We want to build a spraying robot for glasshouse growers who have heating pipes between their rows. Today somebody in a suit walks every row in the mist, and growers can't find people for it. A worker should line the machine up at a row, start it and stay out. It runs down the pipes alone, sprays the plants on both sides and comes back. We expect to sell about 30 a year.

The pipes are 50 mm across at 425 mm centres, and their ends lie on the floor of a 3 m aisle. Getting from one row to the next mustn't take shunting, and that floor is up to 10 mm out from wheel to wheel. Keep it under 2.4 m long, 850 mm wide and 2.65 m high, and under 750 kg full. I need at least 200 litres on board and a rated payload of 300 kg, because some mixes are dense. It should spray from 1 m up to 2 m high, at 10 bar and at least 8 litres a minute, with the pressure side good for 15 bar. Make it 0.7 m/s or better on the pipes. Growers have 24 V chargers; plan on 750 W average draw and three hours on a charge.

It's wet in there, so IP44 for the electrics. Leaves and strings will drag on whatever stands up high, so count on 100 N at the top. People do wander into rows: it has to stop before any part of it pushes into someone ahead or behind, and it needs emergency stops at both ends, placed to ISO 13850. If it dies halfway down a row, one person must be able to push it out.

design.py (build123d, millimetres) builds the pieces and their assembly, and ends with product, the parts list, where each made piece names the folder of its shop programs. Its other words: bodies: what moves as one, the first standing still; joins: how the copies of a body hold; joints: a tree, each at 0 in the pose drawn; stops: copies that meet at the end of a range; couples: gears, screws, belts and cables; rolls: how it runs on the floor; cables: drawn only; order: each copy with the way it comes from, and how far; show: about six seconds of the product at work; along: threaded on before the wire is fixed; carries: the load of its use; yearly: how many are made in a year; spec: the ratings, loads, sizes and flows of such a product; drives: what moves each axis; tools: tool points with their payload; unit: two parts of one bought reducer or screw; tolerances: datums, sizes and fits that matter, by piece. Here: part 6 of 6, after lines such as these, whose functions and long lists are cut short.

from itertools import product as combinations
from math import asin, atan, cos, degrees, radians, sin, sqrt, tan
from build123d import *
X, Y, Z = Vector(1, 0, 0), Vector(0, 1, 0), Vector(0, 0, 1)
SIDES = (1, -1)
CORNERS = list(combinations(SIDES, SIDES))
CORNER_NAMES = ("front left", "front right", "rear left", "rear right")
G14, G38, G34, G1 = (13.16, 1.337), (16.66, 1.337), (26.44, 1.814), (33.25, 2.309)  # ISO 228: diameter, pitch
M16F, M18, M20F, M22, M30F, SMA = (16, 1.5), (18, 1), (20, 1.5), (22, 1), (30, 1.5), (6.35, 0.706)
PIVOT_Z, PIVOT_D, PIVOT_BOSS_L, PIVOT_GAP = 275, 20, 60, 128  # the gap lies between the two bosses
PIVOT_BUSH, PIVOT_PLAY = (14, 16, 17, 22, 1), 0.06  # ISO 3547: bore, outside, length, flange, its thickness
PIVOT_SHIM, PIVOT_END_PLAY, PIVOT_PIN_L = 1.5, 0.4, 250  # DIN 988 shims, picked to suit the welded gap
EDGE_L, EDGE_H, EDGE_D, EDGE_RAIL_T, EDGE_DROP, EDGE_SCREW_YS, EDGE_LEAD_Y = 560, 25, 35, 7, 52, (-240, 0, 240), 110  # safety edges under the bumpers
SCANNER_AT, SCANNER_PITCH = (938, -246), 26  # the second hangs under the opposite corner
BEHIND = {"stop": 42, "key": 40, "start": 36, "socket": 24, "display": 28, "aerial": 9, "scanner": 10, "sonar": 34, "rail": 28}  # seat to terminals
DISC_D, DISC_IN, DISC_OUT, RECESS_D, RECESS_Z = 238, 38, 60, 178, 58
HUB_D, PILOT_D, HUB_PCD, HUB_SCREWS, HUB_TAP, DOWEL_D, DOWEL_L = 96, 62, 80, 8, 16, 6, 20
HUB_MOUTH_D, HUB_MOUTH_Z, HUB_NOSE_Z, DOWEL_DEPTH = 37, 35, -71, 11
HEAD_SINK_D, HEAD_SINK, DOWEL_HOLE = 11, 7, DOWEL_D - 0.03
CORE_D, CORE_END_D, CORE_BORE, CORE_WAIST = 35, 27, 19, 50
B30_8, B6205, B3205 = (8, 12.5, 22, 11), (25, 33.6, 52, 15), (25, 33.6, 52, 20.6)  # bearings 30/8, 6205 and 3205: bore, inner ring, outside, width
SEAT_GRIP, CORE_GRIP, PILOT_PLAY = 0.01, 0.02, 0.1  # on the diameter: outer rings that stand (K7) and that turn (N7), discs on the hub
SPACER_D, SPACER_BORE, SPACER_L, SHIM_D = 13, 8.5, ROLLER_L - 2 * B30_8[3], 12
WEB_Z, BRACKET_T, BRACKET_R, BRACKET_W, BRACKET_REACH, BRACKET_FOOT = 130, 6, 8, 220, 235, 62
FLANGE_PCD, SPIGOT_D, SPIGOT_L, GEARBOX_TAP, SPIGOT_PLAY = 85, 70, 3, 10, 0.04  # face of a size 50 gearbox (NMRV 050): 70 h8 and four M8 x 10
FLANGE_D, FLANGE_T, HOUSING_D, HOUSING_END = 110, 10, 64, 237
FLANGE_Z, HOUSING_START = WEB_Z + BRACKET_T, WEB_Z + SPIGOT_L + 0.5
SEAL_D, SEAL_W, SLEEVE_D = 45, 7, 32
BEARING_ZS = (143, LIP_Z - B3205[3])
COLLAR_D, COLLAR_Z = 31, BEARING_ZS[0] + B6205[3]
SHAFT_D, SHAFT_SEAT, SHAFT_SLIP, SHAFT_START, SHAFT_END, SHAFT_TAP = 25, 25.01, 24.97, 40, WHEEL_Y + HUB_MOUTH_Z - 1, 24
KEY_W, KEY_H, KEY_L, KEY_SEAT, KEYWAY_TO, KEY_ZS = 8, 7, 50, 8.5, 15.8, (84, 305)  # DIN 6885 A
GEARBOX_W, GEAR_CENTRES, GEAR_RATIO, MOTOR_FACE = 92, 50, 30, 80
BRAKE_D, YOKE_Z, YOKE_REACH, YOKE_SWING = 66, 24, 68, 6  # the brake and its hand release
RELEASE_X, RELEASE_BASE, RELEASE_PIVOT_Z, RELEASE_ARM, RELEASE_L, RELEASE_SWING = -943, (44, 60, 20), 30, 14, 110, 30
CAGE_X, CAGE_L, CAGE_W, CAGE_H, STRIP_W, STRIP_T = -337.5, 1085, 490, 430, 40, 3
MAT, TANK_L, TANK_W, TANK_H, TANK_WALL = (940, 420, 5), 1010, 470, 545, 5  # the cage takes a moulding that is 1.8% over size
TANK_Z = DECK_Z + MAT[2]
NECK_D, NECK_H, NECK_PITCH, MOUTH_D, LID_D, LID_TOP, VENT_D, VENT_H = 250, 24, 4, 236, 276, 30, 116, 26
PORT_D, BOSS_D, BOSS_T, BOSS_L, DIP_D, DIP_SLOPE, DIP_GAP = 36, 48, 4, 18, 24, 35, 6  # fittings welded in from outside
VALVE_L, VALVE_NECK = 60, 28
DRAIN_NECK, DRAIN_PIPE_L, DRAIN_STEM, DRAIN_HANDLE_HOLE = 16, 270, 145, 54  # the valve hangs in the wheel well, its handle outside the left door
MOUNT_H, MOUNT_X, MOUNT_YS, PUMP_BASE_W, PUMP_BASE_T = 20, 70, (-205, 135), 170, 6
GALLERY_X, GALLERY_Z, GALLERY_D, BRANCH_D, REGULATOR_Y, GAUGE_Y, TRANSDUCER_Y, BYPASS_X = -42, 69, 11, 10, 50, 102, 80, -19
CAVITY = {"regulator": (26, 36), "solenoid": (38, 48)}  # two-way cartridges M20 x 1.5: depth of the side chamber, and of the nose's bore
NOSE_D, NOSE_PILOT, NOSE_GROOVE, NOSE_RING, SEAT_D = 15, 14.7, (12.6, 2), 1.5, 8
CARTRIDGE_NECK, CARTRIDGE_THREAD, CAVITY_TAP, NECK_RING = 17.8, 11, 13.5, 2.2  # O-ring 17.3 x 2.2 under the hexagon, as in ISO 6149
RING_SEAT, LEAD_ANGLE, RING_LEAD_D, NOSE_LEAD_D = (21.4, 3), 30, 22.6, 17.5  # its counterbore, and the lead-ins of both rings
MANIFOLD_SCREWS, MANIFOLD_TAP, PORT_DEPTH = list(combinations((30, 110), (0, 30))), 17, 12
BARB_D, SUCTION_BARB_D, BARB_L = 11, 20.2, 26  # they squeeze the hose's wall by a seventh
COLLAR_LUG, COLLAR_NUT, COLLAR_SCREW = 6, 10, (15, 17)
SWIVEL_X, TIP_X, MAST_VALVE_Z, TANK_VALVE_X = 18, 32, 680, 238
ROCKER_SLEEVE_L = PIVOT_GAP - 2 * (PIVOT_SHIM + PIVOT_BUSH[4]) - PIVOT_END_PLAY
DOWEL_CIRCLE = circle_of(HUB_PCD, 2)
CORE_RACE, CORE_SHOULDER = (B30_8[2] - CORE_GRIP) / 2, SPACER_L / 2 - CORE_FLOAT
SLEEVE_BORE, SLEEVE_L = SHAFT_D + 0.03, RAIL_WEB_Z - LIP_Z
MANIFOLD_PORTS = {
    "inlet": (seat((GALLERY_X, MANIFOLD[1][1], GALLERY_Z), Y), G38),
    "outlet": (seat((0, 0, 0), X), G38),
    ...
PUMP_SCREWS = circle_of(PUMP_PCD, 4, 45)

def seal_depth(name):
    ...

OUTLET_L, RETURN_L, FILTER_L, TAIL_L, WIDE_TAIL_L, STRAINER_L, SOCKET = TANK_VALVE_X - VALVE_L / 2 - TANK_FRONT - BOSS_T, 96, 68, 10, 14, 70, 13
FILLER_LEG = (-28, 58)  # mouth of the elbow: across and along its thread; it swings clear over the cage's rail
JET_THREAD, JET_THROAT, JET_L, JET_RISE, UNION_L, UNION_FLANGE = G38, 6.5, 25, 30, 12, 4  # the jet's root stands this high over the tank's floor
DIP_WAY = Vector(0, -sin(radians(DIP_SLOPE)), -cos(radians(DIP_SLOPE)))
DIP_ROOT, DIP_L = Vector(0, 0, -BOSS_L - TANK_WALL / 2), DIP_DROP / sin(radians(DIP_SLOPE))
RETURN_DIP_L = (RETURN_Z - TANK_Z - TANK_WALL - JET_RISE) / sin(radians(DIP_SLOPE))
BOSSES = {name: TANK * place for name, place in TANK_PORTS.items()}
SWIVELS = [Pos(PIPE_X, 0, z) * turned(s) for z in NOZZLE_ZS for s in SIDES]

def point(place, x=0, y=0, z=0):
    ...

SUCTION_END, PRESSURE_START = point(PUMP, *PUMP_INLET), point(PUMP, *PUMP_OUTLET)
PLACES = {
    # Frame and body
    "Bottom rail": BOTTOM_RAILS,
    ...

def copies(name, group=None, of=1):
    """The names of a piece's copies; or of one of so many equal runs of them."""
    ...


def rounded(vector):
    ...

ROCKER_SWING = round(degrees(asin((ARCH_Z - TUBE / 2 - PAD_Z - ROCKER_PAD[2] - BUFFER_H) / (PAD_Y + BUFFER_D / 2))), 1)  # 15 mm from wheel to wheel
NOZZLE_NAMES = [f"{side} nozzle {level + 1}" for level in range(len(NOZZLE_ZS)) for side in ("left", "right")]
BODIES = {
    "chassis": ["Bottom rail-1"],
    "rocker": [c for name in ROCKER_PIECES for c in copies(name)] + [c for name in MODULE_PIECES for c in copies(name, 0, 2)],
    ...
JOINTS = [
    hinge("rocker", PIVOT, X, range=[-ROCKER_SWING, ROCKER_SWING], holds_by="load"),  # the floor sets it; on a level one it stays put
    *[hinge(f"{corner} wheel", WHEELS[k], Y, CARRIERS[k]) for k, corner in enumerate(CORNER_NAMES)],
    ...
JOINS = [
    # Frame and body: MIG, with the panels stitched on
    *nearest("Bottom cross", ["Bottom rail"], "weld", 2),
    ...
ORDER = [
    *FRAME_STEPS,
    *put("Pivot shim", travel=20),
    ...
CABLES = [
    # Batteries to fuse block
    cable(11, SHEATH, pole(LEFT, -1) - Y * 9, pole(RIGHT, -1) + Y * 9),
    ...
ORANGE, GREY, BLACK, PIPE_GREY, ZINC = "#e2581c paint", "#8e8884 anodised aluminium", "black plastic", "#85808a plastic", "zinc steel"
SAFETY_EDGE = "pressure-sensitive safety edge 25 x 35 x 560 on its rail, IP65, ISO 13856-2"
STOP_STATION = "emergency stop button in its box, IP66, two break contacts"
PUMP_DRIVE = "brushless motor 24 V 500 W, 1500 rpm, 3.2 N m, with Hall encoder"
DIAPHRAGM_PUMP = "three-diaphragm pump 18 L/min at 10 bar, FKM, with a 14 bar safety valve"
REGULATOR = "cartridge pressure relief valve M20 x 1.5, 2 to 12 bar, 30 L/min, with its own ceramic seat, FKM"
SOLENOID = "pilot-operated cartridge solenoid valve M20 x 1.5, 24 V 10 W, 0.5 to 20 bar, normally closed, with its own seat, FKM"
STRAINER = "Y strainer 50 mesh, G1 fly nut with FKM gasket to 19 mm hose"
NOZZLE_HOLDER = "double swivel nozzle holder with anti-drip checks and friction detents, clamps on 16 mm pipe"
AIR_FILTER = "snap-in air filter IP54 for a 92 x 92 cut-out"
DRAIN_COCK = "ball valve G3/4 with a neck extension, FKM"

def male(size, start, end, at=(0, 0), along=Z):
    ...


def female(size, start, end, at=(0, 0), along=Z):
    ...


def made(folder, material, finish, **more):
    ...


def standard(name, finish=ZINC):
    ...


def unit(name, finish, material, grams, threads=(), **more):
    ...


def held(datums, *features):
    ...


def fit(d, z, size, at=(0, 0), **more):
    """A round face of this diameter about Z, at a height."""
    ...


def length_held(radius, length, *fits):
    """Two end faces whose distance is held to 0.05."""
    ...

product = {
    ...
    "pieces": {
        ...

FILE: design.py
        "Tray clinch nut": standard("CLINCH M4"),
        "Tray grommet": unit("split grommet 32 for cables of 10 and 6", "black rubber", "rubber EPDM", 6),
        "Tray screw": standard("ISO7380 M5x12"),
        "Motor driver": unit("brushless motor driver 24 V, 30 A lasting, 60 A peak, CAN, with two-channel safe torque off and a separately fed brake output", "black paint", "aluminium", 480),
        "Driver screw": standard("ISO7380 M4x8"),
        "Sensor box": unit("sensor distribution box, 8 ports M12, 24 V", BLACK, "PBT-GF30", 130),
        "Sensor box screw": standard("ISO7380 M4x8"),
        "Cable duct": unit("cable duct 40 x 40, with cover", "grey plastic", "PVC", 50),
        "Duct screw": standard("ISO7380 M5x12"),
        "Frame grommet": unit("open grommet 14 x 8", "black rubber", "rubber EPDM", 1),
        "Cross grommet": unit("open grommet 10 x 6", "black rubber", "rubber EPDM", 0.5),
        "Control case": made("control_case", "steel DC01", "light grey paint"),
        "Case screw": standard("ISO7380 M4x8"),
        "Case clinch nut": standard("CLINCH M4"),
        "Board standoff": standard("STANDOFF M3x10"),
        "Controller board": made("controller_board", "FR4", "green"),
        "Board screw": standard("ISO7380 M3x6"),
        "Case socket": unit("M12 panel socket IP67, M16 x 1.5, coded for its circuit, with a short lead to its Micro-Fit plug", "nickel", "brass", 22, [male(M16F, 0, 10)]),
        "Cable gland": standard("GLAND M16", "nickel brass"),
        "Gland nut": unit("lock nut M16 x 1.5", "grey plastic", "PA6", 2, [female((16, 1.5), 0, 5)]),
        "Control lid": made("control_lid", "steel DC01", "light grey paint"),
        "Lid gasket": unit("self-adhesive foam tape 10 x 3", "black rubber", "EPDM foam", 3),  # drawn free; the lid squeezes it to 2
        "Lid screw": standard("ISO7380 M4x8"),
        "Stop button": unit("emergency stop button, 22 mm, two break contacts", "red plastic", "PC", 60, [male(M22, 0, -14)]),
        "Stop box": unit(STOP_STATION, "yellow plastic", "PC", 110),
        "Stop box button": unit(STOP_STATION, "red plastic", "PC", 40),
        "Stop box rivet nut": unit("thin-head rivet nut M5", ZINC, "steel", 2, [female((5, 0.8), 0, -11)]),
        "Stop box screw": standard("ISO7380 M5x12", "stainless steel"),
        "Key switch": unit("key switch, 22 mm, 24 V 5 A", "chrome", "zinc", 70, [male(M22, 0, -14)]),
        "Start button": unit("start push button, 22 mm", "green plastic", "PC", 30, [male(M22, 0, -14)]),
        "Charging socket": unit("charging socket with cap, 24 V 30 A", BLACK, "PA6", 45, [male(M22, 0, -14)]),
        "Panel nut": unit("panel nut M22 x 1", "chrome", "brass", 6, [female(M22, 0, 4)]),
        "Display": unit("touch display 4.3 inch, 24 V 4 W, CAN", BLACK, "PC-ABS", 250),
        "Short aerial": unit("whip aerial 447 MHz, SMA bulkhead", BLACK, "TPU", 15, [male(SMA, 0, -9)]),
        "Long aerial": unit("whip aerial 2.4 GHz, SMA bulkhead", BLACK, "TPU", 20, [male(SMA, 0, -9)]),
        "Aerial nut": unit("SMA nut 1/4-36", "brass", "brass", 0.4, [female(SMA, 0, 2)]),
        "Edge rail": unit(SAFETY_EDGE, "aluminium", "aluminium", 170, [female((5, 0.8), 0, EDGE_RAIL_T, (x, 0)) for x in EDGE_SCREW_YS]),
        "Safety edge": unit(SAFETY_EDGE, "black rubber", "rubber EPDM", 125),
        "Edge screw": standard("ISO7380 M5x8", "stainless steel"),
        "Laser scanner": unit("2D laser scanner 24 V 2 W, with outputs for a warning and a stop field", BLACK, "PC", 70, [female((4, 0.7), 0, 9, (s * SCANNER_PITCH / 2, 0)) for s in SIDES]),
        "Scanner screw": standard("ISO7380 M4x8"),
        "Ultrasonic sensor": unit("ultrasonic switch M18, 24 V", "dark grey plastic", "PBT-GF30", 30, [male(M18, 0, -34)]),
        "Rail sensor": unit("inductive switch M30, 24 V, 40 mm range", "nickel", "brass", 150, [male(M30F, BEHIND["rail"], -20)]),
        "Sensor nut": unit("sensor nut M18 x 1", "nickel", "brass", 5, [female(M18, 0, 4)]),
        "Rail sensor nut": unit("sensor nut M30 x 1.5", "nickel", "brass", 17, [female(M30F, 0, 5)]),
        "Cage post": made("cage_post", "mild steel S235", ORANGE),
        "Cage rail": made("cage_rail", "mild steel S235", ORANGE),
        "Cage top rail": made("cage_top_rail", "mild steel S235", ORANGE),
        "Cage end rail": made("cage_end_rail", "mild steel S235", ORANGE),
        "Cage stop": made("cage_stop", "mild steel S235", ORANGE),
        "Rear cage stop": made("rear_cage_stop", "mild steel S235", ORANGE),
        "Cage stile": made("cage_stile", "mild steel S235", ORANGE),
        "Cage tab": made("cage_tab", "mild steel S235", ORANGE),
        "Cage foot": made("cage_foot", "mild steel S235", ORANGE),
        "Tank mat": made("tank_mat", "rubber EPDM", "black rubber"),
        "Tank": made("tank", "HDPE", "#efe4e8 plastic"),
        "Tank pad": unit("rubber pad 100 x 20 x 10", "black rubber", "rubber EPDM", 22),
        "Tank outlet": unit("long nipple G3/4 with FKM gasket", PIPE_GREY, "PP", 30, [male(G34, 0, -PORT_DEPTH), male(G34, OUTLET_L, OUTLET_L + SOCKET)]),
        "Suction foot": unit("weld-in tank boss G3/4 with dip tube", "white plastic", "HDPE", 30, [female(G34, BOSS_T, BOSS_T - PORT_DEPTH)]),
        "Return foot": unit(
            "weld-in tank boss G3/4 with drop tube to G3/8", "white plastic", "HDPE", 80,
            [female(G34, BOSS_T, BOSS_T - PORT_DEPTH), female(JET_THREAD, RETURN_DIP_L, RETURN_DIP_L - PORT_DEPTH, DIP_ROOT, DIP_WAY)],
        ),
        "Tank boss": unit("weld-in tank boss G3/4", "white plastic", "HDPE", 13, [female(G34, BOSS_T, -BOSS_L)]),
        "Filler elbow": unit("elbow G3/4 with FKM gasket", PIPE_GREY, "PVC", 70, [male(G34, 0, -PORT_DEPTH), female(G34, 0, 12, (0, *FILLER_LEG), Y)]),
        "Filler tail": unit("hose tail G3/4 x 19 with FKM gasket", "brass", "brass", 110, [male(G34, 0, 1 - PORT_DEPTH)]),
        "Filler hose": unit("clear hose 19 x 27, 245 long", "clear", "rubber EPDM", 80, flexible=True),
        "Filler plug": unit("hose plug 19", PIPE_GREY, "PP", 10),
        "Drain boss": unit("weld-in tank drain G3/4", "white plastic", "HDPE", 16, [female(G34, DRAIN_NECK, DRAIN_NECK - SOCKET - 1)]),
        "Drain pipe": unit("riser pipe G3/4, 270 long, with FKM gaskets", PIPE_GREY, "PP", 115, [male(G34, 0, -PORT_DEPTH), male(G34, DRAIN_PIPE_L, DRAIN_PIPE_L + SOCKET)]),
        "Drain valve": unit(DRAIN_COCK, PIPE_GREY, "PP", 105, [female(G34, s * VALVE_L / 2, s * (VALVE_L / 2 - SOCKET - 1)) for s in SIDES]),
        "Drain valve ball": unit(DRAIN_COCK, BLACK, "PP", 30),
        "Drain spout": unit("hose tail G3/4 x 19", PIPE_GREY, "PP", 16, [male(G34, 0, 1 - PORT_DEPTH)]),
        "Level sensor": unit("ultrasonic level sensor 24 V, G3/4 with FKM gasket", "white plastic", "PP", 160, [male(G34, 0, -20)]),
        "Return fitting": unit("tank union G3/4 with 10 mm hose tail and FKM gasket", "stainless steel", "stainless steel 316", 260, [male(G34, 0, -PORT_DEPTH)]),
        "Mixing jet": unit("mixing jet G3/8, 6.5 mm throat", BLACK, "PP", 5, [male(JET_THREAD, 0, -10)]),
        "Tank neck": unit("spin-weld neck ring 250", "#d42420 plastic", "HDPE", 140, [male((NECK_D, NECK_PITCH), NECK_H, 4)]),
        "Fill basket": unit("fill basket for a 250 neck", "white plastic", "PP", 220),
        "Tank lid": unit("screw lid for a 250 neck, with gasket", "#d42420 plastic", "PP", 380, [female((NECK_D, NECK_PITCH), 4, NECK_H), female((40, 3), NECK_H, LID_TOP - 3)]),
        "Vent cap": unit("vent cap for the lid", "#f0b41e plastic", "PP", 70, [male((40, 3), 0, -12)]),
        "Tank strap": made("tank_strap", "steel DC01", ORANGE),
        "Strap screw": standard("ISO7380 M4x6", "stainless steel"),
        "Holder plate": made("holder_plate", "steel DC01", ORANGE),
        "Holder stud": standard("STUD M5x35", "stainless steel"),
        "Holder wing nut": standard("DIN315 M5", "brass"),
        "Holder clinch nut": standard("CLINCH M6", "stainless steel"),
        "Holder band": made("holder_band", "steel DC01", ORANGE),
        "Holder rim": made("holder_rim", "steel DC01", ORANGE),
        "Junction base": made("junction_base", "steel DC01", ORANGE),
        "Junction clinch nut": standard("CLINCH M4"),
        "Junction grommet": unit("open grommet 14 x 8", "black rubber", "rubber EPDM", 1),
        "Level transmitter": unit("level transmitter 24 V, 0 to 10 V output", "grey plastic", "ABS", 90),
        "Transmitter screw": standard("ISO7380 M4x5"),
        "Junction cover": made("junction_cover", "steel DC01", ORANGE),
        "Junction screw": standard("ISO7380 M4x8", "stainless steel"),
        "Conduit clip": unit("stick-on tie base with cable tie", BLACK, "PA6", 2),
        "Conduit tie": unit("stick-on tie base with long cable tie", BLACK, "PA6", 2),
        "Side conduit": unit("corrugated conduit 16, 1335 long", BLACK, "PA6", 70, flexible=True),
        "Top conduit": unit("corrugated conduit 16, 680 long", BLACK, "PA6", 36, flexible=True),
        "Spare clip base": unit("stick-on tie base", BLACK, "PA6", 1),
        "Deck clinch nut": standard("CLINCH M6"),
        "Signal gland": standard("GLAND M12", "nickel brass"),
        "Signal gland nut": unit("lock nut M12 x 1.5", "grey plastic", "PA6", 1, [female((12, 1.5), 0, 5)]),
        "Rubber mount": unit("rubber mount 25 x 20, M6 stud and socket", "black rubber", "steel", 25, [male((6, 1), 0, -10), female((6, 1), MOUNT_H, MOUNT_H - 9)]),
        "Pump base": made("pump_base", "mild steel S235", ORANGE),
        "Mount screw": standard("ISO4762 M6x12 with thread lock", "stainless steel"),
        "Pump motor": unit(PUMP_DRIVE, "black paint", "aluminium", 3600, [female((6, 1), 0, 10, p) for p in PUMP_SCREWS]),
        "Pump motor rotor": unit(PUMP_DRIVE, "steel", "steel", 1500),
        "Foot screw": standard("ISO4762 M6x12 with thread lock", "stainless steel"),
        "Pump": unit(DIAPHRAGM_PUMP, "#2d5c9e paint", "aluminium", 2900),
        "Pump crank": unit(DIAPHRAGM_PUMP, "steel", "steel", 450),
        "Pump screw": standard("ISO4762 M6x20 with thread lock", "stainless steel"),
        "Hood": made("hood", "steel DC01", ORANGE),
        "Hood cleat": made("hood_cleat", "mild steel S235", ORANGE),
        "Hood clinch nut": standard("CLINCH M4", "stainless steel"),
        "Hood screw": standard("ISO7380 M4x6", ORANGE),
        "Cleat rivet nut": unit("thin-head rivet nut M5", ZINC, "steel", 2, [female((5, 0.8), 0, -11)]),
        "Left box cover": made("left_box_cover", "steel DC01", ORANGE),
        "Right box cover": made("right_box_cover", "steel DC01", ORANGE),
        "Box screw": standard("ISO7380 M5x12", ORANGE),
        "Air grommet": unit("louvred vent plug 37", "black rubber", "rubber EPDM", 6),
        "Filter fan": unit("snap-in filter fan 24 V 5 W, 50 m3/h, IP54, for a 92 x 92 cut-out", "light grey plastic", "ABS", 240),
        "Inlet filter": unit(AIR_FILTER, "light grey plastic", "ABS", 70),
        "Suction grommet": unit("open grommet 32 x 28", "black rubber", "rubber EPDM", 4),
        "Hood grommet": unit("open grommet 24 x 18", "black rubber", "rubber EPDM", 4),
        "Manifold": made("manifold", "acetal (POM)", "black plastic"),
        "Manifold screw": standard("ISO7380 M6x16", "stainless steel"),
        "Hose tail": unit("hose tail G3/8 x 10 with FKM gasket", "brass", "brass", 40, [male(G38, 0, -11)]),
        "Bypass elbow": unit("swivel elbow G3/8 with FKM gasket to 10 mm hose", "brass", "brass", 65, [male(G38, 0, -11)]),
        "Line filter": unit("in-line filter 80 mesh, G3/8 with FKM gasket to 10 mm hose", "stainless steel", "stainless steel 316", 120, [male(G38, 0, -11)]),
        "Regulator": unit(REGULATOR, "brass", "brass", 280, [male(M20F, -RING_SEAT[1], -CARTRIDGE_THREAD)]),
        "Regulator knob": unit(REGULATOR, BLACK, "PA6", 60),
        "Regulator seal": unit(REGULATOR, "black rubber", "rubber FKM", 0.15),
        "Regulator neck seal": unit(REGULATOR, "black rubber", "rubber FKM", 0.45),
        "Pressure gauge": unit("pressure gauge 40 mm, 16 bar, G1/4 back", "stainless steel", "stainless steel 304", 80, [male(G14, 0, -10)]),
        "Solenoid valve": unit(SOLENOID, BLACK, "stainless steel 316", 260, [male(M20F, -RING_SEAT[1], -CARTRIDGE_THREAD)]),
        "Solenoid seal": unit(SOLENOID, "black rubber", "rubber FKM", 0.15),
        "Solenoid neck seal": unit(SOLENOID, "black rubber", "rubber FKM", 0.45),
        "Pressure transducer": unit("pressure transducer 16 bar, G1/4, 24 V", "stainless steel", "stainless steel 316", 70, [male(G14, 0, -10)]),
        "Tank valve": unit("ball valve G3/4 to G1", PIPE_GREY, "PP", 80, [female(G34, -VALVE_L / 2, SOCKET + 1 - VALVE_L / 2), male(G1, VALVE_L / 2, VALVE_L / 2 - UNION_L)]),
        "Tank valve ball": unit("ball valve G3/4 to G1", BLACK, "PP", 20),
        "Strainer": unit(STRAINER, "#d8bcc6 plastic", "PP", 170),
        "Union nut": unit(STRAINER, PIPE_GREY, "PP", 12, [female(G1, 1 - UNION_L, UNION_FLANGE)]),
        "Suction hose": unit("suction hose 19 x 27", "black rubber", "rubber EPDM", 110, flexible=True),
        "Pressure hose": unit("spray hose 10 x 17, 40 bar, 420 long", "black rubber", "rubber EPDM", 70, flexible=True),
        "Return hose": unit("spray hose 10 x 17, 40 bar, 530 long", "black rubber", "rubber EPDM", 100, flexible=True),
        "Mast hose": unit("yellow spray hose 10 x 17, 40 bar", "#e0901e plastic", "rubber EPDM", 95, flexible=True),
        "Suction hose clip": unit("worm-drive hose clip DIN 3017, 20 to 32", "stainless steel", "stainless steel 304", 13),
        "Hose clip": unit("worm-drive hose clip DIN 3017, 12 to 22", "stainless steel", "stainless steel 304", 12),
        "Probe arm": made("probe_arm", "mild steel S235", ORANGE),
        "Probe flange": made("probe_flange", "mild steel S235", ORANGE),
        "Probe lug": made("probe_lug", "mild steel S235", ORANGE),
        "Probe plug": unit("sensor socket plug for 20 x 20 tube", BLACK, "PA6", 8),
        "Platform": made("platform", "mild steel S235", ORANGE),
        "Mast beam": made("mast_beam", "stainless steel 304", "stainless steel"),
        "Mast post": made("mast_post", "stainless steel 304", "stainless steel"),
        "Mast plug": unit("tube plug 40 x 40", "grey plastic", "LDPE", 8),
        "Left mast foot": made("left_mast_foot", "stainless steel 304", "stainless steel"),
        "Right mast foot": made("right_mast_foot", "stainless steel 304", "stainless steel"),
        "Mast bolt": standard("ISO4017 M10x20", "stainless steel"),
        "Mast nut": standard("ISO7040 M10", "stainless steel"),
        "Pipe arm": made("pipe_arm", "stainless steel 304", "stainless steel"),
        "Clamp plate": made("clamp_plate", "stainless steel 304", "stainless steel"),
        "Pipe clamp": unit("pipe clamp shell DIN 3015, 16 mm", BLACK, "PP", 12),
        "Clamp screw": standard("ISO4762 M6x35", "stainless steel"),
        "Nozzle pipe": made("nozzle_pipe", "stainless steel 304", "stainless steel"),
        "Pipe cap": unit("compression end cap 16 mm", "brass", "brass", 45),
        "Mast valve": unit("ball valve, 16 mm compression to 10 mm hose", "brass", "brass", 210),
        "Mast valve ball": unit("ball valve, 16 mm compression to 10 mm hose", ORANGE, "brass", 25),
        "Nozzle body": unit(NOZZLE_HOLDER, BLACK, "PA6-GF30", 24, [female((4, 0.7), -0.75, -COLLAR_NUT, (0, *COLLAR_SCREW), X)]),
        "Collar screw": standard("ISO4762 M4x16", "stainless steel"),
        "Nozzle swivel": unit(NOZZLE_HOLDER, BLACK, "PA6-GF30", 22, [male(G14, 17, 25, (TIP_X, 0), Y)]),
        "Nozzle tip": unit("ceramic hollow-cone tip in its cap, 1 L/min at 10 bar", "#d8d4d0 plastic", "acetal (POM)", 5, [female(G14, 0, 9)]),
    },
    "bodies": BODIES,
    "joins": JOINS,
    "joints": JOINTS,
    "stops": [{"joint": "rocker", "at": s * ROCKER_SWING, "between": [f"Rocker buffer-{k + 1}", "Pivot cross-1"]} for k, s in enumerate(SIDES)],
    "couples": [
        *[
            {"follows": f"{corner} rotor", "drive": f"{corner} wheel", "ratio": GEAR_RATIO * CORNERS[k][0], "between": [f"Gearbox input-{k + 1}", f"Gearbox output-{k + 1}"], "unit": True}
            for k, corner in enumerate(CORNER_NAMES)
        ],
        *[{"follows": f"{corner} brake release", "drive": "release lever", "ratio": YOKE_SWING / RELEASE_SWING, "cable": True} for corner in CORNER_NAMES],
    ],
    "drives": [
        # 1.27 N m x 30 x 0.9 would give 34, but the drivers hold it to this; 100 rpm gives 1.3 m/s on the floor and 0.82 m/s on the pipes
        *[
            {"joint": f"{corner} wheel", "by": [f"Wheel motor-{k + 1}", f"Wheel motor rotor-{k + 1}"], "rated": 28, "peak": 75, "speed": 600, "brake": True}
            for k, corner in enumerate(CORNER_NAMES)
        ],
        {"joint": "pump", "by": ["Pump motor-1", "Pump motor rotor-1"], "rated": 3.2, "peak": 8, "speed": 9000},  # the pump asks 2.5 N m at 10 bar, 3 at the regulator's end
    ],
    "rolls": {"along": [1, 0, 0], "wheels": [[f"{corner} wheel", *copies("Roller tread", k, 4)] for k, corner in enumerate(CORNER_NAMES)]},
    "tools": [{"on": "Tank-1", "at": [CAGE_X, 0, TANK_Z + TANK_H / 2], "payload_kg": 300}],
    "carries": [{"on": ["Tank-1"], "newtons": 3000}],
    "tolerances": {
        "Bearing housing": held(
            [(FLANGE_PCD / 2, 0, FLANGE_Z), (SPIGOT_D / 2, 0, FLANGE_Z - 1)],
            fit(B6205[2] - SEAT_GRIP, COLLAR_Z, "JS7", position=0.03, ra=0.8),
            fit(SPIGOT_D, FLANGE_Z - 1, "h7"),
            fit(SEAL_D, HOUSING_END - SEAL_W / 2, "H8"),
        ),
        "Module bracket": held([(0, -SPIGOT_D / 2 - 10, FLANGE_Z)], fit(SPIGOT_D + SPIGOT_PLAY, WEB_Z + BRACKET_T / 2, "H8")),
        "Wheel shaft": held(
            [(COLLAR_D / 2 - 1, 0, COLLAR_Z), (SHAFT_SEAT / 2, 0, COLLAR_Z - 5)],
            *[fit(SHAFT_SEAT, z + B6205[3] / 2, "js5", ra=0.4) for z in BEARING_ZS],
            *[fit(SHAFT_SLIP, z, "js6", ra=0.8) for z in KEY_ZS],
        ),
        "Seal sleeve": held([(0, (SLEEVE_BORE + SLEEVE_D) / 4, 0)], fit(SLEEVE_BORE, SLEEVE_L / 2, "H8"), fit(SLEEVE_D, SLEEVE_L / 2, "h9", ra=0.8)),
        "Wheel hub": length_held(
            (HUB_D + PILOT_D) / 4, 2 * DISC_IN,
            fit(SHAFT_D, 0, "H7"),
            *[fit(PILOT_D - PILOT_PLAY, s * (DISC_IN + 10), "h8") for s in SIDES],
            *[fit(DOWEL_HOLE, s * (DISC_IN - DOWEL_DEPTH / 2), "H7", p) for s in SIDES for p in DOWEL_CIRCLE],
        ),
        **{
            f"{hand}-hand disc": held(
                [(0, HUB_PCD / 2, DISC_IN)], fit(PILOT_D, DISC_IN + 10, "H8"), *[fit(DOWEL_D + 0.1, DISC_IN + 10, "H8", p) for p in DOWEL_CIRCLE]
            )
            for hand in ("Right", "Left")
        },
        "Roller spacer": length_held((SPACER_D + SPACER_BORE) / 4, SPACER_L),
        "Roller core": length_held(
            (CORE_BORE + B30_8[2]) / 4, 2 * CORE_SHOULDER, *[fit(2 * CORE_RACE, s * (SPACER_L + B30_8[3]) / 2, "JS7", ra=0.8) for s in SIDES]
        ),
        "Pivot pin": held([(0, 0, PIVOT_PIN_L / 2)], fit(PIVOT_BUSH[0] - PIVOT_PLAY, 0, "js6", ra=0.4)),
        "Pivot boss": held([(0, (PIVOT_D + PIVOT_BUSH[0]) / 4, -PIVOT_BOSS_L / 2)], fit(PIVOT_BUSH[0], 0, "H7")),
        "Rocker sleeve": held([(0, (PIVOT_D + PIVOT_BUSH[1]) / 4, -ROCKER_SLEEVE_L / 2)], fit(PIVOT_BUSH[1], 0, "H7")),
        "Manifold": held(
            [(0, GAUGE_Y, 0)],
            *[
                {"at": rounded(point(MANIFOLD_PORTS[name][0], d / 2, 0, -depth)), "size": "H9", "ra": 1.6}
                for name in CAVITY for d, depth in ((RING_SEAT[0], RING_SEAT[1] - 1), (NOSE_D, seal_depth(name)))
            ],
        ),
        "together": [["Module bracket", "Module pad"], ["Module bracket", "Rocker pad"]],
    },
    "cables": CABLES,
    "order": ORDER,
    "show": [
        {"move": {"roll": 900}, "seconds": 2},
        {"move": dict.fromkeys(NOZZLE_NAMES, 35), "seconds": 1},
        {"move": {"roll": -300, "pump": 2880, **dict.fromkeys(NOZZLE_NAMES, -15)}, "seconds": 3, "steady": True},
        {"move": {"roll": 0, **dict.fromkeys(NOZZLE_NAMES, 0)}, "seconds": 1},
    ],
    "spec": {
        "size": [2170, 750, 2375],
        "grams": 300000,
        "volts": 24,
        "watts": 750,
        "run_hours": 3,
        "ip": 44,  # of the bay between floor pan, wheel houses, doors and deck
        "loads": [{"in": "Nozzle pipe-1", "bar": 15}, {"in": "Manifold-1", "bar": 15}],
        "flows": [
            {"of": "water", "bar": 1, "in": rounded(point(BOSSES["outlet"], *(DIP_ROOT + DIP_WAY * (DIP_L - 20)))), "out": rounded(SUCTION_END + X * 10), "open": {"tank valve": 0}, "shut": {"tank valve": 90}, "bore": 14},
            {"of": "water", "bar": 10, "in": rounded(PRESSURE_START + Y * 10), "out": rounded(point(SWIVELS[-1], TIP_X, 22)), "open": {"mast valve": 0}, "shut": {"mast valve": 90}, "bore": 5},
            {"of": "water", "bar": 0.1, "in": rounded(BOSSES["drain"].position), "out": rounded(point(PLACES["Drain spout"][0], z=BARB_L)), "open": {"drain valve": 90}, "shut": {"drain valve": 0}, "bore": 14},
        ],
    },
}
